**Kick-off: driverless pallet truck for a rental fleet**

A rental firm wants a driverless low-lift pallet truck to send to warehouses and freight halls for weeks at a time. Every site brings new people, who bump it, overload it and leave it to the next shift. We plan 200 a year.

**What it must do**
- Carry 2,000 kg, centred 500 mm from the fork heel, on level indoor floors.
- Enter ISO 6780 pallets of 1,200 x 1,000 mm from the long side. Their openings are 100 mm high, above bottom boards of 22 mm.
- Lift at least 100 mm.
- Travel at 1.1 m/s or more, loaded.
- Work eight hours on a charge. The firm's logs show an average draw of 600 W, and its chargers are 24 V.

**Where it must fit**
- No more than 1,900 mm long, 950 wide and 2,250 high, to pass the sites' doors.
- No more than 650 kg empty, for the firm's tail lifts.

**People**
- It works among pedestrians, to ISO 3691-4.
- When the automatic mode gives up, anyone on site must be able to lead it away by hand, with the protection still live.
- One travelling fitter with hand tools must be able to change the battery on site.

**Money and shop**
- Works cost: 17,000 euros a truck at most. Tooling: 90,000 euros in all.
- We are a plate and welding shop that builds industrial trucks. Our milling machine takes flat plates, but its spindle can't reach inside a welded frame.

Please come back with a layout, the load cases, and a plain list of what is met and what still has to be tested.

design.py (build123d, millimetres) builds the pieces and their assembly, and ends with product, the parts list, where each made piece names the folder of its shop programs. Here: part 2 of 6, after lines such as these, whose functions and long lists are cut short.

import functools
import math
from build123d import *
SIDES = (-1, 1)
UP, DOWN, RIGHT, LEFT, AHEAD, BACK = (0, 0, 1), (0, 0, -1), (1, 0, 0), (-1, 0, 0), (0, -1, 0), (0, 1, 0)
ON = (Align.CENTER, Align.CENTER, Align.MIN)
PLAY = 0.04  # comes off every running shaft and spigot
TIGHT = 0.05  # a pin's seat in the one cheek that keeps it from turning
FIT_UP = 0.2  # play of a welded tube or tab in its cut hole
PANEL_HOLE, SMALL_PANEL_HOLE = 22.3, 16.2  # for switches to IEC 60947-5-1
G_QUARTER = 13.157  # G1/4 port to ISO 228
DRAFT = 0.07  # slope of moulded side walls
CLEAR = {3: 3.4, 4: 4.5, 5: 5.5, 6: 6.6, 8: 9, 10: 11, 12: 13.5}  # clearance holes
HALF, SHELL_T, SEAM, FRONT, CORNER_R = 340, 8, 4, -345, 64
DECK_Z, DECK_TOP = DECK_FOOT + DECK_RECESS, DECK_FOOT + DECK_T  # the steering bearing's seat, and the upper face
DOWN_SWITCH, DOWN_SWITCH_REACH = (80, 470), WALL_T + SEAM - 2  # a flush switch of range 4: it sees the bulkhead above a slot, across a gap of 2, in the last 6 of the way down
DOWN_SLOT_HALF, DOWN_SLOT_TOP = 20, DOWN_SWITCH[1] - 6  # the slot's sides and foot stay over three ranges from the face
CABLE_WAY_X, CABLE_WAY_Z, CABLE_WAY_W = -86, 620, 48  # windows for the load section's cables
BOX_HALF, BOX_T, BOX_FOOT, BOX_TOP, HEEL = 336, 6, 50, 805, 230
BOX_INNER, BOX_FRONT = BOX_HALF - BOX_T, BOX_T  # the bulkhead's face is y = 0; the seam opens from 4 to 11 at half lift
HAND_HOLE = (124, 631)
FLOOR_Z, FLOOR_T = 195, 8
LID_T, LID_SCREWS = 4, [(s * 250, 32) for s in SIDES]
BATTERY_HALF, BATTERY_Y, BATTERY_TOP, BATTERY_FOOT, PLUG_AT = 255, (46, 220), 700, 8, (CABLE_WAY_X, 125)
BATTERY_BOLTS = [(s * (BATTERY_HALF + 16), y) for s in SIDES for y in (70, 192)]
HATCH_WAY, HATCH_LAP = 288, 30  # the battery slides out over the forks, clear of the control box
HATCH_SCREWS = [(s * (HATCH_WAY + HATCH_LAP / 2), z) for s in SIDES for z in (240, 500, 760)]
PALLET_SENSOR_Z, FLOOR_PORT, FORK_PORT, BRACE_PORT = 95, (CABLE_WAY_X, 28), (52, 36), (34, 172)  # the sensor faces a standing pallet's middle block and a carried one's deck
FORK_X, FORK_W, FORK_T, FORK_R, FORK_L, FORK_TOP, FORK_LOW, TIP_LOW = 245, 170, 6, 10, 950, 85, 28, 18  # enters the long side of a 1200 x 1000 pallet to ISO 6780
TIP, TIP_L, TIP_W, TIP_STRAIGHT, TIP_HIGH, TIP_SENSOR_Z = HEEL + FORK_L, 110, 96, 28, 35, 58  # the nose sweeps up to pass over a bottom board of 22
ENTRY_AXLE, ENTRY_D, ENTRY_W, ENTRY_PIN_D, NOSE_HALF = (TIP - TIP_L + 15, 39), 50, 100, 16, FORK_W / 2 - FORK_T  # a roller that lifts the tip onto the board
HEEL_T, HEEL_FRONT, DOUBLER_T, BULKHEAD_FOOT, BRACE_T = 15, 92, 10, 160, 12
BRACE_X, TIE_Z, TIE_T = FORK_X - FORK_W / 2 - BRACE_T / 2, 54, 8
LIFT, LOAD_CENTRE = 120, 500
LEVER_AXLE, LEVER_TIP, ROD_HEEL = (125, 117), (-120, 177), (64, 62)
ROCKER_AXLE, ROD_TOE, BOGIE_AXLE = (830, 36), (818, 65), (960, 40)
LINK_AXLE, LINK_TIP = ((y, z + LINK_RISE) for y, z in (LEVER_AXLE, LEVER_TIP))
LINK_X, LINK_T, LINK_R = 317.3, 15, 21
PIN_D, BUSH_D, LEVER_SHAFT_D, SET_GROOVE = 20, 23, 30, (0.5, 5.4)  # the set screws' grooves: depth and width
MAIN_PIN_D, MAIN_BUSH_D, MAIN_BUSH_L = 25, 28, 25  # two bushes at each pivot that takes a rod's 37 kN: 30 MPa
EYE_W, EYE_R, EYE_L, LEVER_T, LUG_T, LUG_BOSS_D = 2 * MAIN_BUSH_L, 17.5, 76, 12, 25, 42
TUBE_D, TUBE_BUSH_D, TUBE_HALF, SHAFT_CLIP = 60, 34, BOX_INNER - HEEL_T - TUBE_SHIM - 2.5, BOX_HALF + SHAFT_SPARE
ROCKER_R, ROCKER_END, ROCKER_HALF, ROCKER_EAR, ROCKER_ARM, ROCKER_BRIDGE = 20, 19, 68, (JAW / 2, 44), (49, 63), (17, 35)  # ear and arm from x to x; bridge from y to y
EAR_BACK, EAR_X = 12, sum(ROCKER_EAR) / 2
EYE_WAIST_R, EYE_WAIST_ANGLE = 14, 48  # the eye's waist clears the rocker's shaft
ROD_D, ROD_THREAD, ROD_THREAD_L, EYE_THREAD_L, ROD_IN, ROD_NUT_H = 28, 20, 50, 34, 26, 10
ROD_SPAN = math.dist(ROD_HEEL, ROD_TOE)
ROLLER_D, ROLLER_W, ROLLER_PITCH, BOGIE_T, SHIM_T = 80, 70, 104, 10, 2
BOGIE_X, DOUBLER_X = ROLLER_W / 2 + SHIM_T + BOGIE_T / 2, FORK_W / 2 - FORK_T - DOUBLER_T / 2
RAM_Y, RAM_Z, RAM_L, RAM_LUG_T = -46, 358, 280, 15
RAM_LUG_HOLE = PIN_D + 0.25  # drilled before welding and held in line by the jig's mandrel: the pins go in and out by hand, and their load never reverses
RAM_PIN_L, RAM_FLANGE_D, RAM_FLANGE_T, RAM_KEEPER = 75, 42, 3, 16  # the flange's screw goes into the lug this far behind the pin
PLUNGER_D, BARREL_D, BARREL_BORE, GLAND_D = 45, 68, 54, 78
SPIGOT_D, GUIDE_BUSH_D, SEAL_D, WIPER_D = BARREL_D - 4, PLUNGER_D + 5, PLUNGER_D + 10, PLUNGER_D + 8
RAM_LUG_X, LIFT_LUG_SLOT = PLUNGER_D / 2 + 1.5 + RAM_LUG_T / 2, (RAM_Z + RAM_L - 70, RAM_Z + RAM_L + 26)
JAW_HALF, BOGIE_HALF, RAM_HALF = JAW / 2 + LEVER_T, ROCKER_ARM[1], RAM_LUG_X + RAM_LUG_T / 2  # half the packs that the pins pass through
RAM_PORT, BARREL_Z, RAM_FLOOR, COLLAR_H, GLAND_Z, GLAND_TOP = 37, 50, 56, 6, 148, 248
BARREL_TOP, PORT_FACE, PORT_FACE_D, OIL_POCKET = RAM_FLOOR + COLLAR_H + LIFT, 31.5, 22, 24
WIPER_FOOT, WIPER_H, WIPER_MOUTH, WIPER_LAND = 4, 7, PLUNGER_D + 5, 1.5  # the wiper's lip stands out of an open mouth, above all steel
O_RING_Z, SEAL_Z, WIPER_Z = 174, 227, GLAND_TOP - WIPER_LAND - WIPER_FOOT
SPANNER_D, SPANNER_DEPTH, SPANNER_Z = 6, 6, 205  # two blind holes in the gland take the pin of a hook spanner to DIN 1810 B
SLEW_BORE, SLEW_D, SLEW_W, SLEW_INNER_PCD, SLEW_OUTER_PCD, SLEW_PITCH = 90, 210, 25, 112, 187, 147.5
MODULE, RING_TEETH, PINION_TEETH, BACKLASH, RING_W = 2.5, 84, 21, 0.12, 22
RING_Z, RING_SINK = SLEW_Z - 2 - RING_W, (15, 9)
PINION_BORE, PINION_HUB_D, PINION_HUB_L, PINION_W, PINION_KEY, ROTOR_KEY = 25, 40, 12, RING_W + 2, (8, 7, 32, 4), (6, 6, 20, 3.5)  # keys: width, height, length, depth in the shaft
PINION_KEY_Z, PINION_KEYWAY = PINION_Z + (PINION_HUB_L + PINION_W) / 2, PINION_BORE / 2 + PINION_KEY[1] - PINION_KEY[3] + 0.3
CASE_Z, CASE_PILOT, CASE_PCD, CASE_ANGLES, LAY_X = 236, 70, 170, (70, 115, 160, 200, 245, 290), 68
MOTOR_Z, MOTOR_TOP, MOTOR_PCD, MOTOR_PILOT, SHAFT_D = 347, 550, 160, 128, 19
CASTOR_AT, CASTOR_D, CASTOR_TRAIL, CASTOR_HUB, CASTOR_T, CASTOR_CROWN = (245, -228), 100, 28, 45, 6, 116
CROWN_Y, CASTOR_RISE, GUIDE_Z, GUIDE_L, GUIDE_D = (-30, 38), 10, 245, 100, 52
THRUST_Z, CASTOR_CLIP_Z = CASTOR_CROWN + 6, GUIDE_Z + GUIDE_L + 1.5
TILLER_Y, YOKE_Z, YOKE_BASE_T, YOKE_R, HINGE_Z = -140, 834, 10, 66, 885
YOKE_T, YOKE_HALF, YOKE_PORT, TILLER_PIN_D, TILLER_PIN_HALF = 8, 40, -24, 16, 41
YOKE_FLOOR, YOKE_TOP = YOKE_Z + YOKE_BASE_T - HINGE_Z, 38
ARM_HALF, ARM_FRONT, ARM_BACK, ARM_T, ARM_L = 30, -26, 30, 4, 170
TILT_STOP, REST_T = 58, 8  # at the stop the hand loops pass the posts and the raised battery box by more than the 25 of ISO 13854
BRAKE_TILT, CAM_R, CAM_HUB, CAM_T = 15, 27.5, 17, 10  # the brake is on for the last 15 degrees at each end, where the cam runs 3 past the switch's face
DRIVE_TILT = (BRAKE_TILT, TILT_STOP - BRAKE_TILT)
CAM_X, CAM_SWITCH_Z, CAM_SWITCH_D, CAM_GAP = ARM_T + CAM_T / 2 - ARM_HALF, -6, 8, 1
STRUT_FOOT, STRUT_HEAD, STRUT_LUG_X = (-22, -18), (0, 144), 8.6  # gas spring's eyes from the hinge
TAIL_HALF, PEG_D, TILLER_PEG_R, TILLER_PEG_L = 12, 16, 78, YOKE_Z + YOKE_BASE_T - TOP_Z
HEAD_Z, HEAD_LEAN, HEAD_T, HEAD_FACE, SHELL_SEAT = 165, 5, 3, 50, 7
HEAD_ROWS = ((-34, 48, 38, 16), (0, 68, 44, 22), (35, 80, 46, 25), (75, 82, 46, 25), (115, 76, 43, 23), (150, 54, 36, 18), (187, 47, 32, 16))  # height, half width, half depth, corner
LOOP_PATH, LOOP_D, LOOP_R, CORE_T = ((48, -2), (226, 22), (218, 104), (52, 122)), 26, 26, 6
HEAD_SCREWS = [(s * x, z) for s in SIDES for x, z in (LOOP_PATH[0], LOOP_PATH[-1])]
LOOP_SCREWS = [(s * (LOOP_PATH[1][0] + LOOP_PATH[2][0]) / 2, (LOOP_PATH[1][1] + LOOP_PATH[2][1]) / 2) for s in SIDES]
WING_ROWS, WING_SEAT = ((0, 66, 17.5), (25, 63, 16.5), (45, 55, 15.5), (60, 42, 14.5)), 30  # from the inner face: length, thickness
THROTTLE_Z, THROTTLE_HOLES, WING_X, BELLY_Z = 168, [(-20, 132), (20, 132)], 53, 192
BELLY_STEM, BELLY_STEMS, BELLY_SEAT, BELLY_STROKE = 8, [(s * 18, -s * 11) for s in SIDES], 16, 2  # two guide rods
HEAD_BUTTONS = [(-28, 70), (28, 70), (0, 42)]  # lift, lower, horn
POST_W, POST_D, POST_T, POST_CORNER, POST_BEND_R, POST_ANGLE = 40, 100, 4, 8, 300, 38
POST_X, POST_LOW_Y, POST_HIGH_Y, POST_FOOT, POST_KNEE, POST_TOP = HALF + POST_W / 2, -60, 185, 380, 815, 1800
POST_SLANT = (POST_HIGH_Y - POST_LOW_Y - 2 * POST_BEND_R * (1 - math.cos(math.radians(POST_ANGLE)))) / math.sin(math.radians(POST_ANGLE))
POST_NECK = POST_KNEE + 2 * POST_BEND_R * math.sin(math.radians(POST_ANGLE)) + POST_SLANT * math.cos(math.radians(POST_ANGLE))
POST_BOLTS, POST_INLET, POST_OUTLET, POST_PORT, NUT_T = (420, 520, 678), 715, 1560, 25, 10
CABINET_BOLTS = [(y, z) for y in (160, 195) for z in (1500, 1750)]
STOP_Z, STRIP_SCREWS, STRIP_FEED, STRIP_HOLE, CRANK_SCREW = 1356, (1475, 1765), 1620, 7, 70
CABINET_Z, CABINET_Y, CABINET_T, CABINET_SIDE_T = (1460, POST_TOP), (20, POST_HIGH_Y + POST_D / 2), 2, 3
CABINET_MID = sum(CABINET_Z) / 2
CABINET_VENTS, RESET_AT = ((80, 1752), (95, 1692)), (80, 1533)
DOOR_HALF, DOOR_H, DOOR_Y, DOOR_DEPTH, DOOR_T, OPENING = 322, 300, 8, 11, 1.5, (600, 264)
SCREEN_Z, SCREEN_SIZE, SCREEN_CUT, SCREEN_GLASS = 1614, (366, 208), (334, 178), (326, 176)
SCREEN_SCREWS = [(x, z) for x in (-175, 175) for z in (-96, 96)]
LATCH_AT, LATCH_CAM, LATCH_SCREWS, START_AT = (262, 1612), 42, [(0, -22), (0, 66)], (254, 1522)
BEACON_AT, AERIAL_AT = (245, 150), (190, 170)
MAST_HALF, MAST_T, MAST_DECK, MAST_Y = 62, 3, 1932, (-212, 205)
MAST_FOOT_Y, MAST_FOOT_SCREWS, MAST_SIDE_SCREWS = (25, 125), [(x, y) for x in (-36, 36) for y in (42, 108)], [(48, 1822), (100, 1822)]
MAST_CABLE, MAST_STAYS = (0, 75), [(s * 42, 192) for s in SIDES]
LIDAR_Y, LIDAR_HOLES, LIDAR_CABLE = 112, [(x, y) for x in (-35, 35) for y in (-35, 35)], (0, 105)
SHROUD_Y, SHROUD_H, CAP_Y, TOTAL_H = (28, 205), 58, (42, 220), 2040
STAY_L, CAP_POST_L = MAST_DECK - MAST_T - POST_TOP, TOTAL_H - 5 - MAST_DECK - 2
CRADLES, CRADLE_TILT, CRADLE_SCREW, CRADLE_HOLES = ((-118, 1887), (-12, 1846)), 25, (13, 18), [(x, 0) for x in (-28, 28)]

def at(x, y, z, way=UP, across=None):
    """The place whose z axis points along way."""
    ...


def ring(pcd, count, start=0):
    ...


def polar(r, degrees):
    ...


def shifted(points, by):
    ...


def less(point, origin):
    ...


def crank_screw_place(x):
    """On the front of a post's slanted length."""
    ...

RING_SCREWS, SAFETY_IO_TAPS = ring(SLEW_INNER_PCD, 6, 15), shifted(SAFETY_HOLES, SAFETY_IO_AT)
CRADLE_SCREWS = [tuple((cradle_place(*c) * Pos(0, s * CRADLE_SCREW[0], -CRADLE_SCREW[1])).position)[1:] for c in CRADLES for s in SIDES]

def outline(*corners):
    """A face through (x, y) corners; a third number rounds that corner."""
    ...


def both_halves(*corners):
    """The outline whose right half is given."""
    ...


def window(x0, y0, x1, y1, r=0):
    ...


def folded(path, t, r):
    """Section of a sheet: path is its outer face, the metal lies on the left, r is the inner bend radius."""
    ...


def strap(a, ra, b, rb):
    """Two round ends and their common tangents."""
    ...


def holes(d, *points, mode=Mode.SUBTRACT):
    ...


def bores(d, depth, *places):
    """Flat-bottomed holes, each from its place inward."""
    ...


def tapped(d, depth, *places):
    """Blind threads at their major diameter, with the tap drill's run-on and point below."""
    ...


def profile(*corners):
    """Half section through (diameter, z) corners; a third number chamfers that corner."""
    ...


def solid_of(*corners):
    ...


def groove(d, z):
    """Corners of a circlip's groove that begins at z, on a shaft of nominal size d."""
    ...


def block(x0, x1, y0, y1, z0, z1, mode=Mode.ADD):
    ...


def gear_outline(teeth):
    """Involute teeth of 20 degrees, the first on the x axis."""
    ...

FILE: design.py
# Load frame
def make_battery_box():
    with BuildPart() as box:
        extrude(Plane.XY.offset(BOX_FOOT) * folded([(BOX_HALF, 0), (BOX_HALF, HEEL), (-BOX_HALF, HEEL), (-BOX_HALF, 0)], BOX_T, 8), BOX_TOP - BOX_FOOT)
        with BuildSketch(Plane.YZ):
            with Locations(HAND_HOLE):
                SlotOverall(84, 32)
            holes(LEVER_SHAFT_D + 0.3, LEVER_AXLE, mode=Mode.ADD)
            holes(PIN_D + FIT_UP, LINK_AXLE, mode=Mode.ADD)
        extrude(amount=BOX_HALF, both=True, mode=Mode.SUBTRACT)
        with BuildSketch(Plane.XZ.offset(-HEEL)):
            for s in SIDES:
                add(window(s * (FORK_X - FORK_W / 2 - FIT_UP), 0, s * (HALF + 20), FORK_TOP, FORK_R + FORK_T))
            holes(18, (0, PALLET_SENSOR_Z), mode=Mode.ADD)
            add(window(-HATCH_WAY, FLOOR_Z + FLOOR_T - 1, HATCH_WAY, BOX_TOP + 10, 4))
            holes(6, *HATCH_SCREWS, mode=Mode.ADD)
        extrude(amount=BOX_T + 10, mode=Mode.SUBTRACT)
    return box.part


def make_bulkhead():
    with BuildPart() as wall:
        extrude(Plane.YZ * folded([(BATTERY_Y[0] - 2, BOX_TOP), (0, BOX_TOP), (0, BULKHEAD_FOOT)], BOX_T, 8), BOX_INNER, both=True)
        with BuildSketch(Plane.XZ.offset(-BOX_FRONT)):
            for s in SIDES:
                add(window(s * FORK_X - JAW_HALF - 4, 0, s * FORK_X + JAW_HALF + 4, FLOOR_Z - 4, 8))
                add(window(s * 284, 500, s * HALF, 620, 8))
                add(window(s * RAM_LUG_X - (RAM_LUG_T + FIT_UP) / 2, LIFT_LUG_SLOT[0] - FIT_UP, s * RAM_LUG_X + (RAM_LUG_T + FIT_UP) / 2, LIFT_LUG_SLOT[1] + FIT_UP))
            add(window(CABLE_WAY_X - CABLE_WAY_W / 2, CABLE_WAY_Z - 60, CABLE_WAY_X + CABLE_WAY_W / 2, CABLE_WAY_Z + 45, 10))
            add(window(DOWN_SWITCH[0] - DOWN_SLOT_HALF, DOWN_SWITCH[1] - LIFT - DOWN_SLOT_HALF, DOWN_SWITCH[0] + DOWN_SLOT_HALF, DOWN_SLOT_TOP, 4))
        extrude(amount=BOX_T, mode=Mode.SUBTRACT)
        bores(6, BOX_T, *[at(x, y, BOX_TOP) for x, y in LID_SCREWS])
    return wall.part


def make_lift_lug():
    low, high, rib, pin_z = *LIFT_LUG_SLOT, BATTERY_Y[0] - 4, RAM_Z + RAM_L
    with BuildPart() as lug:
        with BuildSketch(Plane.YZ):
            add(outline((BOX_FRONT, FLOOR_Z + FLOOR_T), (rib, FLOOR_Z + FLOOR_T), (rib, BOX_TOP - BOX_T), (BOX_FRONT + 10, BOX_TOP - BOX_T), (BOX_FRONT, BOX_TOP - BOX_T - 10), (BOX_FRONT, high),
                        (RAM_Y - 25, high, 22), (RAM_Y - 25, pin_z - 25, 15), (-6, pin_z - 25, 6), (-6, low), (BOX_FRONT, low)))
            holes(RAM_LUG_HOLE, (RAM_Y, pin_z))
            holes(5, (RAM_Y + RAM_KEEPER, pin_z))
        extrude(amount=RAM_LUG_T / 2, both=True)
    return lug.part


def make_battery_floor():
    with BuildPart() as floor:
        with BuildSketch():
            add(both_halves((BOX_INNER, BOX_FRONT), (BOX_INNER, HEEL - BOX_T - 9), (BOX_INNER - 9, HEEL - BOX_T)))
            holes(8, *BATTERY_BOLTS)
            holes(POST_PORT, FLOOR_PORT)
        extrude(amount=FLOOR_T)
    return floor.part


def make_heel_plate():
    with BuildPart() as plate:
        with BuildSketch(Plane.YZ):
            add(window(HEEL_FRONT, FORK_TOP + 1, LEVER_AXLE[0] + 55, FLOOR_Z - 15, 8))
            holes(LEVER_SHAFT_D, LEVER_AXLE)
        extrude(amount=HEEL_T / 2, both=True)
        bores(8, LEVER_AXLE[0] - HEEL_FRONT, at(0, HEEL_FRONT, LEVER_AXLE[1], AHEAD))
    return plate.part


def make_fork_brace():
    """Hangs the fork's inner leg from the battery floor; the torque tube goes in through its mouth."""
    back, (y, z), r = HEEL - BOX_T, LEVER_AXLE, TUBE_D / 2 + 3
    with BuildPart() as brace:
        with BuildSketch(Plane.YZ):
            add(window(BOX_FRONT, FORK_LOW + 4, back, FLOOR_Z))
            add(window(-2 * r, z - r, y + r, z + r, r - 1), mode=Mode.SUBTRACT)
            holes(16, BRACE_PORT)
        extrude(amount=BRACE_T / 2, both=True)
    return brace.part


def make_fork_tie():
    with BuildPart() as tie:
        extrude(window(BRACE_T / 2 - BRACE_X, BOX_FRONT, BRACE_X - BRACE_T / 2, HEEL - BOX_T), TIE_T)
    return tie.part


def make_battery_lid():
    with BuildPart() as lid:
        with BuildSketch():
            add(both_halves((BOX_HALF, 2, 4), (BOX_HALF, HEEL, 14)))
            holes(CLEAR[6], *LID_SCREWS)
            with Locations(PLUG_AT):
                RectangleRounded(130, 90, 20, mode=Mode.SUBTRACT)  # a hand's way to the battery plug
        extrude(amount=LID_T)
    return lid.part


def make_battery_hatch():
    half = HATCH_WAY + HATCH_LAP
    with BuildPart() as hatch:
        with BuildSketch(Plane.XZ):
            add(window(-half, FLOOR_Z - 5, half, BOX_TOP, 6))
        extrude(amount=-BOX_T)
        with Locations(*[at(x, BOX_T, z, BACK) for x, z in HATCH_SCREWS]):
            CounterSinkHole(CLEAR[6] / 2, 6.75, counter_sink_angle=90)
    return hatch.part


def make_fork():
    half, end, pivot, toe = FORK_W / 2, TIP - TIP_L, ROCKER_AXLE[0], ROD_TOE[0]
    rod, eye, ears = ROD_D / 2 + 3, EYE_W / 2 + 3, ROCKER_EAR[1] + 3  # half widths of the window over each
    with BuildPart() as fork:
        extrude(Plane.XZ.offset(-end) * folded([(half, TIP_LOW), (half, FORK_TOP), (-half, FORK_TOP), (-half, TIP_LOW)], FORK_T, FORK_R), end - BOX_FRONT)
        with BuildSketch(Plane.YZ):
            add(outline((0, 0), (pivot - 10, 0), (pivot - 10, TIP_LOW), (pivot - 62, FORK_LOW, 50), (0, FORK_LOW)))
            holes(MAIN_PIN_D, ROCKER_AXLE, mode=Mode.ADD)
        extrude(amount=half, both=True, mode=Mode.SUBTRACT)
        with BuildSketch(Plane.XY.offset(FORK_TOP)):
            add(window(-JAW_HALF - 3, -40, JAW_HALF + 3, LEVER_AXLE[0] + 68, 15))
            holes(10, *[(s * FORK_PORT[0], FORK_PORT[1]) for s in SIDES], mode=Mode.ADD)
            add(both_halves((rod, toe - 300, 16), (rod, toe - 115, 10), (eye, toe - 95, 10), (eye, toe - 50, 10), (ears, toe - 25, 10), (ears, BOGIE_AXLE[0] + 90, 20)))
        extrude(amount=-FORK_T, mode=Mode.SUBTRACT)
    return fork.part


def make_fork_doubler():
    y, z = ROCKER_AXLE
    with BuildPart() as doubler:
        with BuildSketch(Plane.YZ):
            add(outline((y - 28, TIP_LOW + 6, 4), (y - 8, TIP_LOW), (y + 50, TIP_LOW, 6), (y + 50, 66, 6), (y - 28, 66, 6)))
            holes(MAIN_PIN_D, ROCKER_AXLE)
        extrude(amount=DOUBLER_T / 2, both=True)
        bores(5, 28, at(0, y - 28, z, AHEAD))
    return doubler.part


def make_fork_nose():
    start = TIP - TIP_L
    leg = [(NOSE_HALF, start - 24), (NOSE_HALF, start + TIP_STRAIGHT), (TIP_W / 2 - 2, TIP - 2)]
    slant = Vector(*less(leg[2], leg[1]))
    with BuildPart() as nose:
        extrude(Plane.XY.offset(TIP_LOW) * folded([*leg, *[(-x, y) for x, y in reversed(leg)]], FORK_T, 12), FORK_TOP - FORK_T - TIP_LOW)
        block(-NOSE_HALF, NOSE_HALF, start - 24, start + 0.5, FORK_TOP - FORK_T - FORK_R, FORK_TOP, Mode.SUBTRACT)
        with BuildSketch(Plane((*leg[1], 0), x_dir=slant, z_dir=slant.cross(Vector(UP)))):  # the ramp runs from bend to bend
            add(outline((5, TIP_LOW - 1), (slant.length + 20, TIP_LOW - 1), (slant.length + 20, TIP_HIGH), (slant.length - 14, TIP_HIGH), (5, TIP_LOW)))
        ramp = extrude(amount=TIP_W / 2, both=True, mode=Mode.SUBTRACT)
        mirror(ramp, Plane.YZ, mode=Mode.SUBTRACT)
        bores(18, FORK_T, at(0, TIP - 2, TIP_SENSOR_Z, BACK))
        bores(ENTRY_PIN_D, FORK_T, *[at(s * NOSE_HALF, *ENTRY_AXLE, (s, 0, 0)) for s in SIDES])
    return nose.part


def make_entry_roller():
    end, hub = NOSE_HALF - FORK_T - 1, ENTRY_PIN_D + 8
    half = [(ENTRY_D, ENTRY_W / 2, 2), (hub, ENTRY_W / 2), (hub, end, 1), (ENTRY_PIN_D + 0.3, end, 0.5)]
    with BuildPart() as roller:
        revolve(profile(*[(c[0], -c[1], *c[2:]) for c in reversed(half)], *half), Axis.Z)
    return roller.part


def make_fork_tip():
    with BuildPart() as tip:
        extrude(both_halves((FORK_W / 2 - 3, TIP - TIP_L), (FORK_W / 2 - 3, TIP - TIP_L + TIP_STRAIGHT, 19), (TIP_W / 2, TIP, 19)), FORK_T)
    return tip.part


# Gantry
def make_post(side):
    """side: the truck's side that it stands on; its holes face the middle."""
    with BuildPart() as post:
        with BuildLine(Plane.YZ) as path:
            Line((POST_LOW_Y, POST_FOOT), (POST_LOW_Y, POST_KNEE))
            knee = JernArc((POST_LOW_Y, POST_KNEE), (0, 1), POST_BEND_R, -POST_ANGLE)
            slant = PolarLine(knee @ 1, POST_SLANT, 90 - POST_ANGLE)
            JernArc(slant @ 1, slant % 1, POST_BEND_R, POST_ANGLE)
            Line((POST_HIGH_Y, POST_NECK), (POST_HIGH_Y, POST_TOP))
        with BuildSketch(Plane.XY.offset(POST_FOOT)):
            with Locations((0, POST_LOW_Y)):
                RectangleRounded(POST_W, POST_D, POST_CORNER)
                RectangleRounded(POST_W - 2 * POST_T, POST_D - 2 * POST_T, POST_CORNER - POST_T, mode=Mode.SUBTRACT)
        sweep(path=path.wire())
        x, inward, front = -side * POST_W / 2, (-side, 0, 0), POST_HIGH_Y - POST_D / 2
        bores(CLEAR[10], POST_T, *[at(x, POST_LOW_Y, z, inward) for z in POST_BOLTS])
        bores(POST_PORT, POST_T, at(x, POST_LOW_Y, POST_INLET, inward), at(x, POST_HIGH_Y, POST_OUTLET, inward))
        bores(CLEAR[8], POST_T, *[at(x, y, z, inward) for y, z in CABINET_BOLTS])
        bores(STRIP_HOLE, POST_T, at(0, front, STRIP_FEED, AHEAD))
        bores(4, POST_T, *[at(0, front, z, AHEAD) for z in STRIP_SCREWS])
        bores(6, POST_T, crank_screw_place(0))
        if side < 0:
            bores(POST_PORT, POST_T, at(-x, POST_HIGH_Y, STOP_Z, LEFT))
            bores(4, POST_T, *[at(0, POST_HIGH_Y + s * POST_D / 2, STOP_Z, (0, s, 0)) for s in SIDES])
    return post.part


def make_left_post():
    return make_post(-1)


def make_right_post():
    return make_post(1)


def make_nut_bar():
    with BuildPart() as bar:
        with BuildSketch(Plane.YZ):
            add(window(-20, POST_BOLTS[0] - 20, 20, POST_BOLTS[-1] + 16, 4))
            holes(10, *[(0, z) for z in POST_BOLTS])
        extrude(amount=NUT_T / 2, both=True)
    return bar.part


def make_nut_plate():
    (front, low), (back, high) = CABINET_BOLTS[0], CABINET_BOLTS[-1]
    with BuildPart() as plate:
        with BuildSketch(Plane.YZ):
            add(window(front - 14, low - 16, back + 18, high + 16, 4))
            holes(8, *CABINET_BOLTS)
            holes(POST_PORT + 7, (POST_HIGH_Y, POST_OUTLET))
        extrude(amount=NUT_T / 2, both=True)
    return plate.part


def make_stop_collar():
    x, y = POST_W / 2, POST_D / 2
    with BuildPart() as collar:
        with BuildSketch():
            add(outline((x, -y - 6, 2), (x, y + 6, 2), (-x - 3.5, y + 6, 10), (-x - 3.5, -y - 6, 10)))
            add(outline((x, -y), (x, y), (-x, y, POST_CORNER - 1), (-x, -y, POST_CORNER - 1)), mode=Mode.SUBTRACT)
        extrude(amount=20, both=True)
        bores(SMALL_PANEL_HOLE, 4, at(-x - 3.5, 0, 0, LEFT))
        bores(CLEAR[4], 6, *[at(0, s * (y + 6), 0, (0, s, 0)) for s in SIDES])
    return collar.part


def make_cabinet_wrap():
    (front, back), (low, high) = CABINET_Y, CABINET_Z
    with BuildPart() as wrap:
        extrude(Plane.YZ * folded([(front + CABINET_T, low), (back, low), (back, high), (front + CABINET_T, high)], CABINET_T, 2), HALF - CABINET_SIDE_T, both=True)
        with BuildSketch(Plane.XY.offset(high)):
            holes(PANEL_HOLE, *[(s * BEACON_AT[0], BEACON_AT[1]) for s in SIDES], mode=Mode.ADD)
            holes(SMALL_PANEL_HOLE, *[(s * AERIAL_AT[0], AERIAL_AT[1]) for s in SIDES], mode=Mode.ADD)
            holes(CLEAR[5], *MAST_FOOT_SCREWS, mode=Mode.ADD)
            holes(CLEAR[6], *MAST_STAYS, mode=Mode.ADD)
            holes(POST_PORT + 1, MAST_CABLE, mode=Mode.ADD)
        extrude(amount=-CABINET_T, mode=Mode.SUBTRACT)
    return wrap.part


def make_cabinet_side():
    (front, back), (low, high) = CABINET_Y, CABINET_Z
    with BuildPart() as side:
        with BuildSketch(Plane.YZ):
            add(outline((front + CABINET_T, low), (back, low, 4), (back, high, 4), (front + CABINET_T, high)))
            holes(CLEAR[8], *CABINET_BOLTS)
            holes(POST_PORT, (POST_HIGH_Y, POST_OUTLET))
            holes(SMALL_PANEL_HOLE, RESET_AT)
            for vent in CABINET_VENTS:
                holes(6, vent, *shifted(ring(21, 6), vent), *shifted(ring(41, 12, 15), vent))
        extrude(amount=CABINET_SIDE_T / 2, both=True)
    return side.part


def make_cabinet_front():
    with BuildPart() as frame:
        with BuildSketch(Plane.XZ):
            Rectangle(2 * HALF, CABINET_Z[1] - CABINET_Z[0])
            RectangleRounded(*OPENING, 8, mode=Mode.SUBTRACT)
        extrude(amount=CABINET_T)
    return frame.part


def make_door():
    """A shallow pan, its face on y = 0."""
    x, z, bend = DOOR_HALF, DOOR_H / 2, 2 * DOOR_T
    with BuildPart() as door:
        extrude(folded([(-x, DOOR_DEPTH), (-x, 0), (x, 0), (x, DOOR_DEPTH)], DOOR_T, DOOR_T), z - bend - 1, both=True)
        extrude(Plane.YZ * folded([(DOOR_DEPTH, z), (0, z), (0, -z), (DOOR_DEPTH, -z)], DOOR_T, DOOR_T), x - bend - 1, both=True)
        with BuildSketch(Plane.XZ):
            with Locations((0, SCREEN_Z - CABINET_MID)):
                RectangleRounded(*SCREEN_CUT, 3)
            holes(CLEAR[4], *shifted(SCREEN_SCREWS, (0, SCREEN_Z - CABINET_MID)), mode=Mode.ADD)
            with Locations(less(LATCH_AT, (0, CABINET_MID))):
                add(strap((0, 0), 11.2, (0, LATCH_CAM), 8))
            holes(5.4, *shifted(LATCH_SCREWS, less(LATCH_AT, (0, CABINET_MID))), mode=Mode.ADD)
            holes(SMALL_PANEL_HOLE, less(START_AT, (0, CABINET_MID)), mode=Mode.ADD)
        extrude(amount=-DOOR_T, mode=Mode.SUBTRACT)
    return door.part


# Sensor head
def make_head_cheek():
    (front, back), (near, far), low, lip, top = MAST_Y, MAST_FOOT_Y, POST_TOP + 8, MAST_DECK - 20, MAST_DECK - MAST_T
    with BuildPart() as cheek:
        with BuildSketch(Plane.YZ):
            add(outline((front, top), (front, lip), (-186, 1858, 25), (-5, low), (far, low), (far, 1836, 6), (near, 1870, 20), (-40, 1884, 20), (-48, lip, 10), (back, lip), (back, top)))
            with Locations((-160, 1896)):
                SlotOverall(44, 16, rotation=-20, mode=Mode.SUBTRACT)
            holes(CLEAR[5], *MAST_SIDE_SCREWS)
            holes(CLEAR[4], *CRADLE_SCREWS)
        extrude(amount=MAST_T / 2, both=True)
    return cheek.part


def make_head_deck():
    with BuildPart() as deck:
        with BuildSketch():
            add(window(-MAST_HALF, MAST_Y[0], MAST_HALF, MAST_Y[1]))
            holes(CLEAR[5], *shifted(LIDAR_HOLES, (0, LIDAR_Y)))
            holes(CLEAR[6], *MAST_STAYS)
            holes(20, LIDAR_CABLE)
        extrude(amount=-MAST_T)
    return deck.part


def make_head_foot():
    half, (front, back) = MAST_HALF - MAST_T, MAST_FOOT_Y
    with BuildPart() as foot:
        extrude(Plane.XZ.offset(-back) * folded([(-half, 34), (-half, 0), (half, 0), (half, 34)], 5, 5), back - front)
        bores(5, 5, *[at(x, y, 5) for x, y in MAST_FOOT_SCREWS])
        bores(POST_PORT, 5, at(*MAST_CABLE, 5))
        bores(5, 5, *[at(s * half, y, z - POST_TOP, (s, 0, 0)) for s in SIDES for y, z in MAST_SIDE_SCREWS])
    return foot.part


def make_sensor_cradle():
    """A channel whose web, on z = 0, carries the sensor."""
    half = MAST_HALF - MAST_T
    with BuildPart() as cradle:
        extrude(Plane.XZ * folded([(half, -26), (half, 0), (-half, 0), (-half, -26)], 4, 4), 20, both=True)
        bores(CLEAR[5], 4, *[at(x, y, 0) for x, y in CRADLE_HOLES])
        bores(12, 4, at(0, 0, 0))
        bores(4, 4, *[at(s * half, t * CRADLE_SCREW[0], -CRADLE_SCREW[1], (s, 0, 0)) for s in SIDES for t in SIDES])
    return cradle.part


def make_lidar_shroud():
    half, (front, back) = MAST_HALF - 3, SHROUD_Y
    with BuildPart() as shroud:
        extrude(Plane.XZ.offset(-back) * folded([(-half, SHROUD_H), (-half, 0), (half, 0), (half, SHROUD_H)], 2, 2), back - front)
        with BuildSketch():
            holes(CLEAR[5], *shifted(LIDAR_HOLES, (0, LIDAR_Y)), mode=Mode.ADD)
            holes(CLEAR[6], *MAST_STAYS, mode=Mode.ADD)
            holes(20, LIDAR_CABLE, mode=Mode.ADD)
        extrude(amount=2, mode=Mode.SUBTRACT)
    return shroud.part


def make_lidar_cap():
    with BuildPart() as cap:
        with BuildSketch():
            add(window(-MAST_HALF + 3, CAP_Y[0], MAST_HALF - 3, CAP_Y[1], 6))
        extrude(amount=5)
        with Locations(*[(x, y, 5) for x, y in MAST_STAYS]):
            CounterSinkHole(CLEAR[6] / 2, 6.75, counter_sink_angle=90)
    return cap.part


def make_head_stay():
    with BuildPart() as stay:
        revolve(profile((0, 0), (12, 0, 0.5), (12, STAY_L, 0.5), (0, STAY_L)), Axis.Z)
        tapped(6, 14, at(0, 0, STAY_L), at(0, 0, 0, DOWN))
    return stay.part


def make_cap_post():
    with BuildPart() as post:
        revolve(profile((0, -16), (6, -16, 0.7), (6, -2), (4.6, -2), (4.6, 0), (12, 0, 0.5), (12, CAP_POST_L, 0.5), (0, CAP_POST_L)), Axis.Z)
        tapped(6, 14, at(0, 0, CAP_POST_L))
    return post.part


# Tiller; its origin is the hinge, and the head's pieces share the head's
def make_yoke_base():
    with BuildPart() as base:
        with BuildSketch():
            Circle(YOKE_R)
            add(outline((-TAIL_HALF, 0), (TAIL_HALF, 0), (TAIL_HALF, TILLER_PEG_R + 8, 4), (-TAIL_HALF, TILLER_PEG_R + 8, 4)))
            holes(30 + FIT_UP, (0, 0))
        extrude(amount=YOKE_BASE_T)
    return base.part


def make_yoke_cheek():
    back = ARM_BACK + YOKE_T
    with BuildPart() as cheek:
        with BuildSketch(Plane.YZ):
            add(outline((-50, YOKE_FLOOR), (back, YOKE_FLOOR), (back, YOKE_TOP), (-8, YOKE_TOP, 12), (-50, YOKE_FLOOR + 18, 10)))
            holes(TILLER_PIN_D + 2, (0, 0))
            holes(15, STRUT_FOOT)
        extrude(amount=YOKE_T / 2, both=True)
    return cheek.part


def make_yoke_back():
    with BuildPart() as back:
        with BuildSketch(Plane.XZ):
            add(window(YOKE_T - YOKE_HALF, YOKE_FLOOR, YOKE_HALF - YOKE_T, YOKE_TOP))
            holes(CAM_SWITCH_D, (CAM_X, CAM_SWITCH_Z))
            holes(10, (0, YOKE_PORT))
        extrude(amount=YOKE_T)
    return back.part


def make_strut_lug():
    y, z = STRUT_FOOT
    with BuildPart() as lug:
        with BuildSketch(Plane.YZ):
            add(outline((y - 12, YOKE_FLOOR), (y + 5, YOKE_FLOOR), (y + 10, z + 10, 8), (y - 12, z + 10, 10)))
            holes(8.1, STRUT_FOOT)
        extrude(amount=3, both=True)
    return lug.part


def make_arm_rest():
    """Its slanted top takes the edge of the arm's leg."""
    top = lambda y: (y, (ARM_FRONT - y * math.cos(math.radians(TILT_STOP))) / math.sin(math.radians(TILT_STOP)))
    with BuildPart() as rest:
        extrude(Plane.YZ * outline((-57, YOKE_FLOOR), (-40, YOKE_FLOOR), top(-40), (*top(-57), 2)), REST_T / 2, both=True)
    return rest.part


def make_tiller_arm():
    boss = ARM_BACK - 2 * ARM_T
    with BuildPart() as arm:
        extrude(Plane.XY.offset(-boss) * folded([(ARM_HALF, ARM_FRONT), (ARM_HALF, ARM_BACK), (-ARM_HALF, ARM_BACK), (-ARM_HALF, ARM_FRONT)], ARM_T, ARM_T), ARM_L + boss)
        with BuildSketch(Plane.YZ):
            add(outline((ARM_BACK, 4), (boss - 2, 4), (boss - 2, -20, 19), (-20, -20, 19), (-20, 6, 15), (ARM_FRONT, 28, 15), (ARM_FRONT, ARM_L), (ARM_BACK, ARM_L)))
            holes(TILLER_PIN_D, (0, 0))
            holes(8.1, STRUT_HEAD)
        extrude(amount=ARM_HALF, both=True, mode=Mode.INTERSECT)
    return arm.part


def make_tiller_cam():
    first, last = (math.degrees(math.asin(CAM_SWITCH_Z / CAM_R)) - tilt for tilt in DRIVE_TILT)
    with BuildPart() as cam:
        with BuildSketch(Plane.YZ):
            Circle(CAM_R)
            add(outline((0, 0), polar(2 * CAM_R, last), polar(2 * CAM_R, first)), mode=Mode.INTERSECT)
            Circle(CAM_HUB)
            holes(TILLER_PIN_D + 0.5, (0, 0))
        extrude(amount=CAM_T / 2, both=True)
        bores(5, CAM_HUB, at(0, -CAM_HUB, 0, AHEAD))
    return cam.part


def make_head_core():
    with BuildPart() as core:
        with BuildSketch(Plane.XZ):
            add(both_halves((ARM_HALF, 8), (ARM_HALF, -13), (54, -13, 4), (62, 10), (62, 130, 4), (34, 141, 4)))
            add(window(-34, 30, 34, 108, 10), mode=Mode.SUBTRACT)
            holes(CLEAR[5], *HEAD_SCREWS)
            holes(CLEAR[4], *THROTTLE_HOLES)
        extrude(amount=CORE_T / 2, both=True)
    return core.part


def head_half(side, wall):
    """Half of the head with its hand loops, one wall under the outer face. side: -1 the half that faces ahead, 1 the half with the buttons."""
    low, high, last = HEAD_ROWS[0][0] + wall, HEAD_ROWS[-1][0] - wall, len(HEAD_ROWS) - 1
    rows = [(z + (k == last) - (k == 0), x - 1.2 * wall, y - wall, r - wall) for k, (z, x, y, r) in enumerate(HEAD_ROWS)]
    with BuildPart() as body:
        add(Solid.make_loft([(Plane.XY.offset(z) * both_halves((x + 1, 0), (x + 1 - DRAFT * y, y, r))).wire() for z, x, y, r in rows]))
        extrude(Plane.YZ * outline((0, low), (60, low + 3.5), (60, high - 3.5), (0, high)), 100, both=True, mode=Mode.INTERSECT)
        extrude(Plane.XZ * both_halves((32 - 0.7 * wall, 16 + wall, 14 - wall), (48 - wall, 60, 22), (44 - wall, 114 - wall, 14 - wall)), HEAD_FACE - wall, dir=BACK, taper=2)
        with BuildLine(Plane.XZ) as path:
            FilletPolyline(*LOOP_PATH, radius=LOOP_R)
        with BuildSketch(Plane(path.wire() @ 0, x_dir=BACK, z_dir=path.wire() % 0)):
            Circle(LOOP_D / 2 - wall)
            split(bisect_by=Plane.YZ)
        loop = sweep(path=path.wire())
        mirror(loop, Plane.YZ)
    return body.part if side > 0 else mirror(body.part, Plane.XZ)


def head_bosses(side):
    """Where each screw's boss begins, and its length to the wall."""
    return [(at(x, side * start, z, (0, side, 0)), start, wall - start) for screws, start, wall in ((HEAD_SCREWS, CORE_T / 2, 38), (LOOP_SCREWS, 0, LOOP_D / 2 - HEAD_T)) for x, z in screws]


def head_outside(side):
    skin = head_half(side, 0)
    with BuildPart() as outside:
        add(skin)
        if side < 0:
            extrude(Plane.XZ.offset(HEAD_FACE) * window(-21, 60, 21, 102, 5), 1, dir=BACK, taper=10, mode=Mode.SUBTRACT)
            for place, start, _ in head_bosses(side):
                with Locations(place * Pos(0, 0, SHELL_SEAT - start)):
                    Cone(4.6, 5.4, 45, align=ON, mode=Mode.SUBTRACT)
    return outside.part


def make_head_shell(side):
    way, skin, inside = (0, side, 0), head_outside(side), head_half(side, HEAD_T)
    with BuildPart() as room:
        add(inside)
        for place, _, _ in head_bosses(side):
            with Locations(place):
                Cone(*((7.2, 8) if side < 0 else (5.5, 6)), 48, align=ON, mode=Mode.SUBTRACT)
    with BuildPart() as shell:
        add(skin)
        add(room.part, mode=Mode.SUBTRACT)
        for place, _, deep in head_bosses(side):
            with Locations(place):
                add(solid_of((0, 0), (CLEAR[5], 0), (CLEAR[5], SHELL_SEAT), (0, SHELL_SEAT)) if side < 0 else solid_of((0, 0), (6, 0), (6, 8), (5.6, 8), (5.6 - 0.018 * deep, deep), (0, deep)), mode=Mode.SUBTRACT)
        if side > 0:
            bores(SMALL_PANEL_HOLE, HEAD_T + 1, *[at(x, HEAD_FACE, z, way) for x, z in HEAD_BUTTONS])
        extrude(Plane.XZ * window(-ARM_HALF - 2, -60, ARM_HALF + 2, -20), ARM_BACK, dir=way, taper=2, mode=Mode.SUBTRACT)
        bores(12, 30, *[at(s * 65, 0, THROTTLE_Z, (s, 0, 0)) for s in SIDES])
        extrude(Plane.XZ * window(-27, HEAD_ROWS[-1][0] - 9, 27, HEAD_ROWS[-1][0] + 9), 20, dir=way, taper=2, mode=Mode.SUBTRACT)
    return shell.part


def make_front_shell():
    return make_head_shell(-1)


def make_rear_shell():
    return make_head_shell(1)


def wing_body(wall):
    """Along z from its inner face."""
    with BuildPart() as body:
        for z, long, wide in WING_ROWS:
            with BuildSketch(Plane.XY.offset(min(z, WING_ROWS[-1][0] - wall))):
                Ellipse(long / 2 - wall, wide / 2 - wall)
        loft()
        if wall:
            extrude(Plane.XZ * both_halves((6.3, 0), (7.3, WING_ROWS[-1][0])), 20, both=True, mode=Mode.SUBTRACT)
        else:
            with Locations((0, 0, WING_SEAT)):
                Cone(3.9, 4.3, 35, align=ON, mode=Mode.SUBTRACT)
    return body.part


def make_throttle_wing():
    outside, pockets = wing_body(0), wing_body(2.5)
    with BuildPart() as wing:
        add(outside)
        add(pockets, mode=Mode.SUBTRACT)
        with BuildSketch():
            Rectangle(8.5, 8.5)  # on the accelerator's square of 8
        extrude(amount=25, taper=0.5, mode=Mode.SUBTRACT)
        bores(CLEAR[4], 6, at(0, 0, WING_SEAT))
    return wing.part

def belly_body(wall):
    with BuildPart() as body:
        extrude(window(wall - 46, wall - 33, 46 - wall, 33 - wall, 20 - wall), 36 - wall, taper=6)
        fillet(body.edges().group_by(Axis.Z)[-1], 14 - wall)
        with Locations(*[(x, y, 0 if wall else BELLY_SEAT) for x, y in BELLY_STEMS]):
            Cone(*((6.7, 7.2, 36) if wall else (3.9, 4.3, 25)), align=ON, mode=Mode.SUBTRACT)  # bosses, and the screws' wells in them
    return body.part


def make_belly_pad():
    outside, inside = belly_body(0), belly_body(HEAD_T)
    with BuildPart() as pad:
        add(outside)
        add(inside, mode=Mode.SUBTRACT)
        with BuildSketch():
            holes(BELLY_STEM + 0.5, *BELLY_STEMS, mode=Mode.ADD)
        extrude(amount=BELLY_SEAT - 4, taper=0.5, mode=Mode.SUBTRACT)
        bores(CLEAR[4], 5, *[at(x, y, BELLY_SEAT) for x, y in BELLY_STEMS])
    return pad.part


# Lift linkage, all of it
def torque_tube_blank(stock):
    """stock: left on the wall of the bushes' seats for reaming."""
    seat, bore = TUBE_HALF - 26, TUBE_BUSH_D - 2 * stock
    floor = seat - (bore - 32) / 4  # the drill's cone
    with BuildPart() as tube:
        revolve(profile((bore, -TUBE_HALF, 1 + stock), (TUBE_D, -TUBE_HALF, 1), (TUBE_D, TUBE_HALF, 1), (bore, TUBE_HALF, 1 + stock), (bore, seat), (32, floor), (32, -floor), (bore, -seat)), Axis.Z)
    return tube.part


def make_torque_tube():
    return torque_tube_blank(0)


def make_lever_plate():
    tip, heel = less(LEVER_TIP, LEVER_AXLE), less(ROD_HEEL, LEVER_AXLE)
    with BuildPart() as lever:
        with BuildSketch(Plane.YZ) as flat:
            add(strap((0, 0), 42, tip, 24))
            add(strap((0, 0), 41, heel, 22))
            fillet(flat.vertices().sort_by_distance((-60, -22, 0))[0], 12)
            holes(TUBE_D + FIT_UP, (0, 0))
            holes(MAIN_PIN_D, tip, heel)
        extrude(amount=LEVER_T / 2, both=True)
    return lever.part


def make_lever_shaft():
    end = SHAFT_CLIP + 4.5
    with BuildPart() as shaft:
        revolve(profile((0, -end), (LEVER_SHAFT_D - PLAY, -end, 1), *groove(LEVER_SHAFT_D, -SHAFT_CLIP - 1.6), *groove(LEVER_SHAFT_D, SHAFT_CLIP), (LEVER_SHAFT_D - PLAY, end, 1), (0, end)), Axis.Z)
    return shaft.part


def make_upper_link():
    tip = less(LINK_TIP, LINK_AXLE)
    with BuildPart() as link:
        with BuildSketch(Plane.YZ):
            add(strap((0, 0), LINK_R, tip, LINK_R))
            holes(BUSH_D, (0, 0), tip)
        extrude(amount=LINK_T / 2, both=True)
    return link.part


def make_push_rod():
    """A turnbuckle that sets the fork tip's height: right-hand thread at -z, left-hand at +z, and a hole for a tommy bar."""
    end = ROD_SPAN / 2 - EYE_L + ROD_IN
    neck = end - ROD_THREAD_L
    half = [(ROD_THREAD, end, 1.8), (ROD_THREAD, neck + 5), (16.4, neck + 5), (16.4, neck), (ROD_D, neck, 1)]
    with BuildPart() as rod:
        revolve(profile((0, end), *half, *[(c[0], -c[1], *c[2:]) for c in reversed(half)], (0, -end)), Axis.Z)
        bores(8, 2 * ROD_D, at(0, ROD_D, 70 - neck, BACK))
    return rod.part


def eye_waist():
    """The waist's centre, and its ends on the round and on the shank."""
    centre = polar(EYE_R + EYE_WAIST_R, EYE_WAIST_ANGLE)
    return centre, polar(EYE_R, EYE_WAIST_ANGLE), (centre[0] + math.sqrt(EYE_WAIST_R**2 - (centre[1] - EYE_R) ** 2), EYE_R)


def make_rod_eye():
    """The pin lies along z, the rod along x."""
    _, near, far = eye_waist()
    with BuildPart() as eye:
        with BuildSketch():
            with BuildLine() as half:
                RadiusArc((-EYE_R, 0), near, EYE_R)
                RadiusArc(near, far, -EYE_WAIST_R)
                Polyline(far, (EYE_L, EYE_R), (EYE_L, 0))
                mirror(half.line, Plane.XZ)
            make_face()
            holes(MAIN_BUSH_D, (0, 0))
        extrude(amount=EYE_W / 2, both=True)
        tapped(ROD_THREAD, EYE_THREAD_L, at(EYE_L, 0, 0, RIGHT))
    return eye.part


def make_toe_eye():
    """The same eye, tapped left-hand."""
    return make_rod_eye()


def rocker_blank():
    """Two hubs, each with an arm for the bogie and an ear for the rod, and a bridge of their full depth. The hubs' tops slope away under the toe pin. The wax die rounds the ears' feet R1.5"""
    toe, (reach, rise), (front, back) = less(ROD_TOE, ROCKER_AXLE), less(BOGIE_AXLE, ROCKER_AXLE), ROCKER_BRIDGE
    nose, crown, tail, (inner, outer) = toe[0] - EYE_R, toe[1] + EYE_R, reach + ROCKER_END, ROCKER_ARM
    with BuildPart() as rocker:
        with BuildSketch(Plane.YZ):
            add(outline((nose, -ROCKER_R, ROCKER_R), (front / 2, -ROCKER_R), (tail, rise - ROCKER_END, 18), (tail, rise + ROCKER_END, 17), (1, ROCKER_R, 10), (nose, 7, 4)))
        extrude(amount=ROCKER_HALF)
        with BuildSketch():
            add(outline((0, back), (0, front), (ROCKER_EAR[0], front, 2.5), (ROCKER_EAR[0], nose), (ROCKER_HALF, nose), (ROCKER_HALF, back, 20), (outer, back + 20, 20), (outer, tail), (inner, tail), (inner, back, 8)))
        extrude(amount=crown, both=True, mode=Mode.INTERSECT)
        with BuildSketch(Plane.YZ.offset(ROCKER_EAR[0])):
            add(outline((nose, 0), (back - 5, 0), (back - 5, ROCKER_R - 2), (EAR_BACK, ROCKER_R + 2, 4), (EAR_BACK, crown, 4), (nose, crown, EYE_R)))
        extrude(amount=ROCKER_EAR[1] - ROCKER_EAR[0])
        mirror(about=Plane.YZ)
    return rocker.part


def make_rocker():
    toe, end = less(ROD_TOE, ROCKER_AXLE), less(BOGIE_AXLE, ROCKER_AXLE)
    with BuildPart() as rocker:
        add(rocker_blank())
        with BuildSketch(Plane.YZ):
            holes(MAIN_BUSH_D, (0, 0), mode=Mode.ADD)
            holes(MAIN_PIN_D, toe, mode=Mode.ADD)
            holes(PIN_D, end, mode=Mode.ADD)
        extrude(amount=ROCKER_HALF, both=True, mode=Mode.SUBTRACT)
        bores(5, EAR_BACK - toe[0], *[at(s * EAR_X, EAR_BACK, toe[1], BACK) for s in SIDES])
    return rocker.part


def make_bogie_plate():
    with BuildPart() as plate:
        with BuildSketch(Plane.YZ):
            RectangleRounded(ROLLER_PITCH + 38, 42, 14)
            holes(BUSH_D, (0, 0))
            holes(PIN_D, *[(s * ROLLER_PITCH / 2, 0) for s in SIDES])
        extrude(amount=BOGIE_T / 2, both=True)
        bores(5, 21, *[at(0, s * ROLLER_PITCH / 2, 21) for s in SIDES])
    return plate.part


def make_plain_pin(size, half, seat):
    """A set screw's tip stands in a groove at each end."""
    d, root, wide = size - PLAY, size - 2 * SET_GROOVE[0], SET_GROOVE[1]
    grooves = [corner for z in (-seat, seat) for corner in ((d, z - wide / 2), (root, z - wide / 2), (root, z + wide / 2), (d, z + wide / 2))]
    with BuildPart() as pin:
        revolve(profile((0, -half), (d, -half, 1), *grooves, (d, half, 1), (0, half)), Axis.Z)
    return pin.part


def make_roller_axle():
    return make_plain_pin(PIN_D, BOGIE_X + BOGIE_T / 2, BOGIE_X)


def make_rocker_shaft():
    return make_plain_pin(MAIN_PIN_D, FORK_W / 2, DOUBLER_X)


def make_toe_pin():
    return make_plain_pin(MAIN_PIN_D, ROCKER_EAR[1], EAR_X)


def make_headed_pin(d, half, seat=10):
    """Centred on the pack that it passes through, its head at -z and a tight seat under the head."""
    neck = ((d + TIGHT, -half), (d + TIGHT, seat - half - 1), (d - PLAY, seat - half)) if seat else ((d - PLAY, -half),)
    with BuildPart() as pin:
        revolve(profile((0, -half - 3), (d + 6, -half - 3, 0.5), (d + 6, -half), *neck, *groove(d, half + 0.4), (d - PLAY, half + 4.5, 1), (0, half + 4.5)), Axis.Z)
    return pin.part


def make_clevis_pin():
    with BuildPart() as pin:
        add(make_headed_pin(MAIN_PIN_D, JAW_HALF))
        tapped(8, 14, at(0, 0, -JAW_HALF - 3, DOWN))  # for a puller
    return pin.part


def make_entry_axle():
    return make_headed_pin(ENTRY_PIN_D, NOSE_HALF)


def make_bogie_pin():
    return make_headed_pin(PIN_D, BOGIE_HALF)


def make_cylinder_pin():
    """A slip fit. A thread-locked screw through its flange keeps it in and still, so that the bush takes the cylinder's swing."""
    with BuildPart() as pin:
        revolve(profile((0, -RAM_HALF - RAM_FLANGE_T), (RAM_FLANGE_D, -RAM_HALF - RAM_FLANGE_T, 0.5), (RAM_FLANGE_D, -RAM_HALF), (PIN_D - PLAY, -RAM_HALF), (PIN_D - PLAY, RAM_PIN_L - RAM_HALF, 1), (0, RAM_PIN_L - RAM_HALF)), Axis.Z)
        bores(CLEAR[5], RAM_FLANGE_T, at(RAM_KEEPER, 0, -RAM_HALF))
    return pin.part


def make_tiller_pin():
    return make_headed_pin(TILLER_PIN_D, TILLER_PIN_HALF, 0)


# Lift cylinder, all of it
def cylinder_base_blank():
    return solid_of((0, -20), (PLUNGER_D, -20, 2), (PLUNGER_D, 24), (BARREL_D, 24, 1), (BARREL_D, BARREL_Z, 1), (BARREL_BORE - 0.1, BARREL_Z), (BARREL_BORE - 0.1, RAM_FLOOR, 1), (0, RAM_FLOOR))


def make_cylinder_base():
    with BuildPart() as base:
        add(cylinder_base_blank())
        bores(BUSH_D, 2 * BARREL_D, at(BARREL_D, 0, 0, RIGHT))
        with Locations((0, 0, RAM_FLOOR)):
            CounterSinkHole(4, OIL_POCKET / 2, RAM_FLOOR - RAM_PORT, 90)  # lets the oil under the seated plunger
        bores(PORT_FACE_D, BARREL_D / 2 - PORT_FACE, at(BARREL_D / 2, 0, RAM_PORT, RIGHT))  # seat of the fitting's bonded seal
        bores(11.8, BARREL_D / 2 + 6, at(BARREL_D / 2, 0, RAM_PORT, RIGHT))
        bores(G_QUARTER, 13, at(PORT_FACE, 0, RAM_PORT, RIGHT))
    return base.part


def make_cylinder_barrel():
    with BuildPart() as barrel:  # bevelled for the weld to the base; M68 x 2 under the gland
        revolve(profile((BARREL_BORE, BARREL_Z, 0.5), (BARREL_D, BARREL_Z, 4), (BARREL_D, GLAND_Z - 6), (BARREL_D - 3, GLAND_Z - 6), (BARREL_D - 3, GLAND_Z - 2), (BARREL_D, GLAND_Z - 2), (BARREL_D, GLAND_Z + 16, 1.5),
                        (SPIGOT_D - PLAY, GLAND_Z + 16), (SPIGOT_D - PLAY, BARREL_TOP, 1), (BARREL_BORE, BARREL_TOP, 0.5)), Axis.Z)
    return barrel.part


def make_cylinder_gland():
    land, bush_top = PLUNGER_D + 0.4, BARREL_TOP + 41
    slot = lambda bore, d, z, wide: ((bore, z + wide), (d, z + wide), (d, z), (bore, z))
    with BuildPart() as gland:
        revolve(profile((BARREL_D, GLAND_Z), (GLAND_D, GLAND_Z, 1), (GLAND_D, GLAND_TOP, 2), (WIPER_MOUTH, GLAND_TOP, 0.3), *slot(WIPER_MOUTH, WIPER_D, WIPER_Z, WIPER_FOOT)[:3], (land, WIPER_Z),
                        *slot(land, SEAL_D, SEAL_Z, 8), (land, bush_top),
                        (GUIDE_BUSH_D, bush_top), (GUIDE_BUSH_D, BARREL_TOP, 0.3), (SPIGOT_D, BARREL_TOP), *slot(SPIGOT_D, SPIGOT_D + 4.2, O_RING_Z - 1.7, 3.4), (SPIGOT_D, GLAND_Z + 21, 0.5),
                        (BARREL_D + 0.5, GLAND_Z + 21), (BARREL_D + 0.5, GLAND_Z + 17), (BARREL_D, GLAND_Z + 17)), Axis.Z)
        bores(SPANNER_D, SPANNER_DEPTH, *[at(s * GLAND_D / 2, 0, SPANNER_Z, (s, 0, 0)) for s in SIDES])
    return gland.part


def make_plunger():
    d = PLUNGER_D - PLAY
    with BuildPart() as plunger:
        revolve(profile((0, RAM_FLOOR), (BARREL_BORE - 0.6, RAM_FLOOR, 1), (BARREL_BORE - 0.6, RAM_FLOOR + COLLAR_H), (d, RAM_FLOOR + COLLAR_H), (d, RAM_L + 16), (d - 3, RAM_L + 20), (0, RAM_L + 20)), Axis.Z)
        bores(BUSH_D, 2 * PLUNGER_D, at(PLUNGER_D, 0, RAM_L, RIGHT))
    return plunger.part


# Steering and castors, all of it
def ring_gear_blank(d, stock=0):
    """stock: left on the diameters of bore and spigot for grinding."""
    bore, spigot = CASE_PILOT - stock, SLEW_BORE - PLAY + stock
    return solid_of((bore, 0, 1 + stock / 2), (d, 0), (d, RING_W), (136, RING_W), (136, RING_W + 2), (spigot, RING_W + 2), (spigot, RING_W + 8, 1 + stock / 2), (bore, RING_W + 8))


def make_ring_gear():
    with BuildPart() as gear:
        extrude(gear_outline(RING_TEETH), RING_W)
        add(ring_gear_blank(MODULE * (RING_TEETH - 4)))
        revolve(profile((0, 0), (CASE_PILOT + 2, 0), (CASE_PILOT, 1), (CASE_PILOT, RING_W), (0, RING_W)), Axis.Z, mode=Mode.SUBTRACT)
        with Locations(*[at(x, y, 0, DOWN) for x, y in RING_SCREWS]):
            CounterBoreHole(CLEAR[8] / 2, RING_SINK[0] / 2, RING_SINK[1])
        bores(10, RING_W, *[at(*polar(CASE_PCD / 2, a), RING_W) for a in CASE_ANGLES])
    return gear.part


def pinion_blank(d, bore):
    return solid_of((bore, 0), (PINION_HUB_D, 0, 0.5), (PINION_HUB_D, PINION_HUB_L), (d, PINION_HUB_L), (d, PINION_HUB_L + PINION_W), (bore, PINION_HUB_L + PINION_W))


def make_steering_pinion():
    with BuildPart() as pinion:
        extrude(Plane.XY.offset(PINION_HUB_L) * gear_outline(PINION_TEETH), PINION_W)
        add(pinion_blank(PINION_HUB_D + 2, PINION_BORE))
        with BuildSketch():
            holes(PINION_BORE, (0, 0), mode=Mode.ADD)
            add(window(0, -PINION_KEY[0] / 2, PINION_KEYWAY, PINION_KEY[0] / 2))  # DIN 6885 keyway
        extrude(amount=PINION_HUB_L + PINION_W, mode=Mode.SUBTRACT)
    return pinion.part


def make_motor_adapter():
    high = MOTOR_Z - DECK_Z
    with BuildPart() as adapter:
        revolve(profile((60, -5, 0.5), (SLEW_BORE - PLAY, -5, 1), (SLEW_BORE - PLAY, 0), (136, 0), (148, 6), (148, high - 12), (176, high - 12, 0.5), (176, high, 0.5), (MOTOR_PILOT, high, 1), (MOTOR_PILOT, 10), (60, 10, 0.5)), Axis.Z)
        bores(CLEAR[8], 10, *[at(x, y, 10) for x, y in ring(SLEW_INNER_PCD, 6, 45)])
        bores(8, 12, *[at(x, y, high) for x, y in ring(MOTOR_PCD, 4, 45)])
    return adapter.part


def castor_guide_blank(stock):
    """stock: left on the bore's wall for reaming."""
    bore = MAIN_BUSH_D - 2 * stock
    with BuildPart() as guide:
        revolve(profile((bore, 0, 1 + stock), (GUIDE_D, 0, 0.5), (GUIDE_D, GUIDE_L, 0.5), (bore, GUIDE_L, 1 + stock)), Axis.Z)
    return guide.part


def make_castor_guide():
    return castor_guide_blank(0)


def make_castor_spindle():
    shoulder, top = GUIDE_Z - 1.5 - CASTOR_RISE, CASTOR_CLIP_Z + 5
    with BuildPart() as spindle:
        revolve(profile((0, CASTOR_CROWN - CASTOR_T), (20, CASTOR_CROWN - CASTOR_T, 0.5), (20, CASTOR_CROWN), (42, CASTOR_CROWN), (42, THRUST_Z, 0.5), (30 - PLAY, THRUST_Z), (30 - PLAY, shoulder, 0.5), (25 - PLAY, shoulder),
                        *groove(25, CASTOR_CLIP_Z), (25 - PLAY, top, 1), (0, top)), Axis.Z)
    return spindle.part
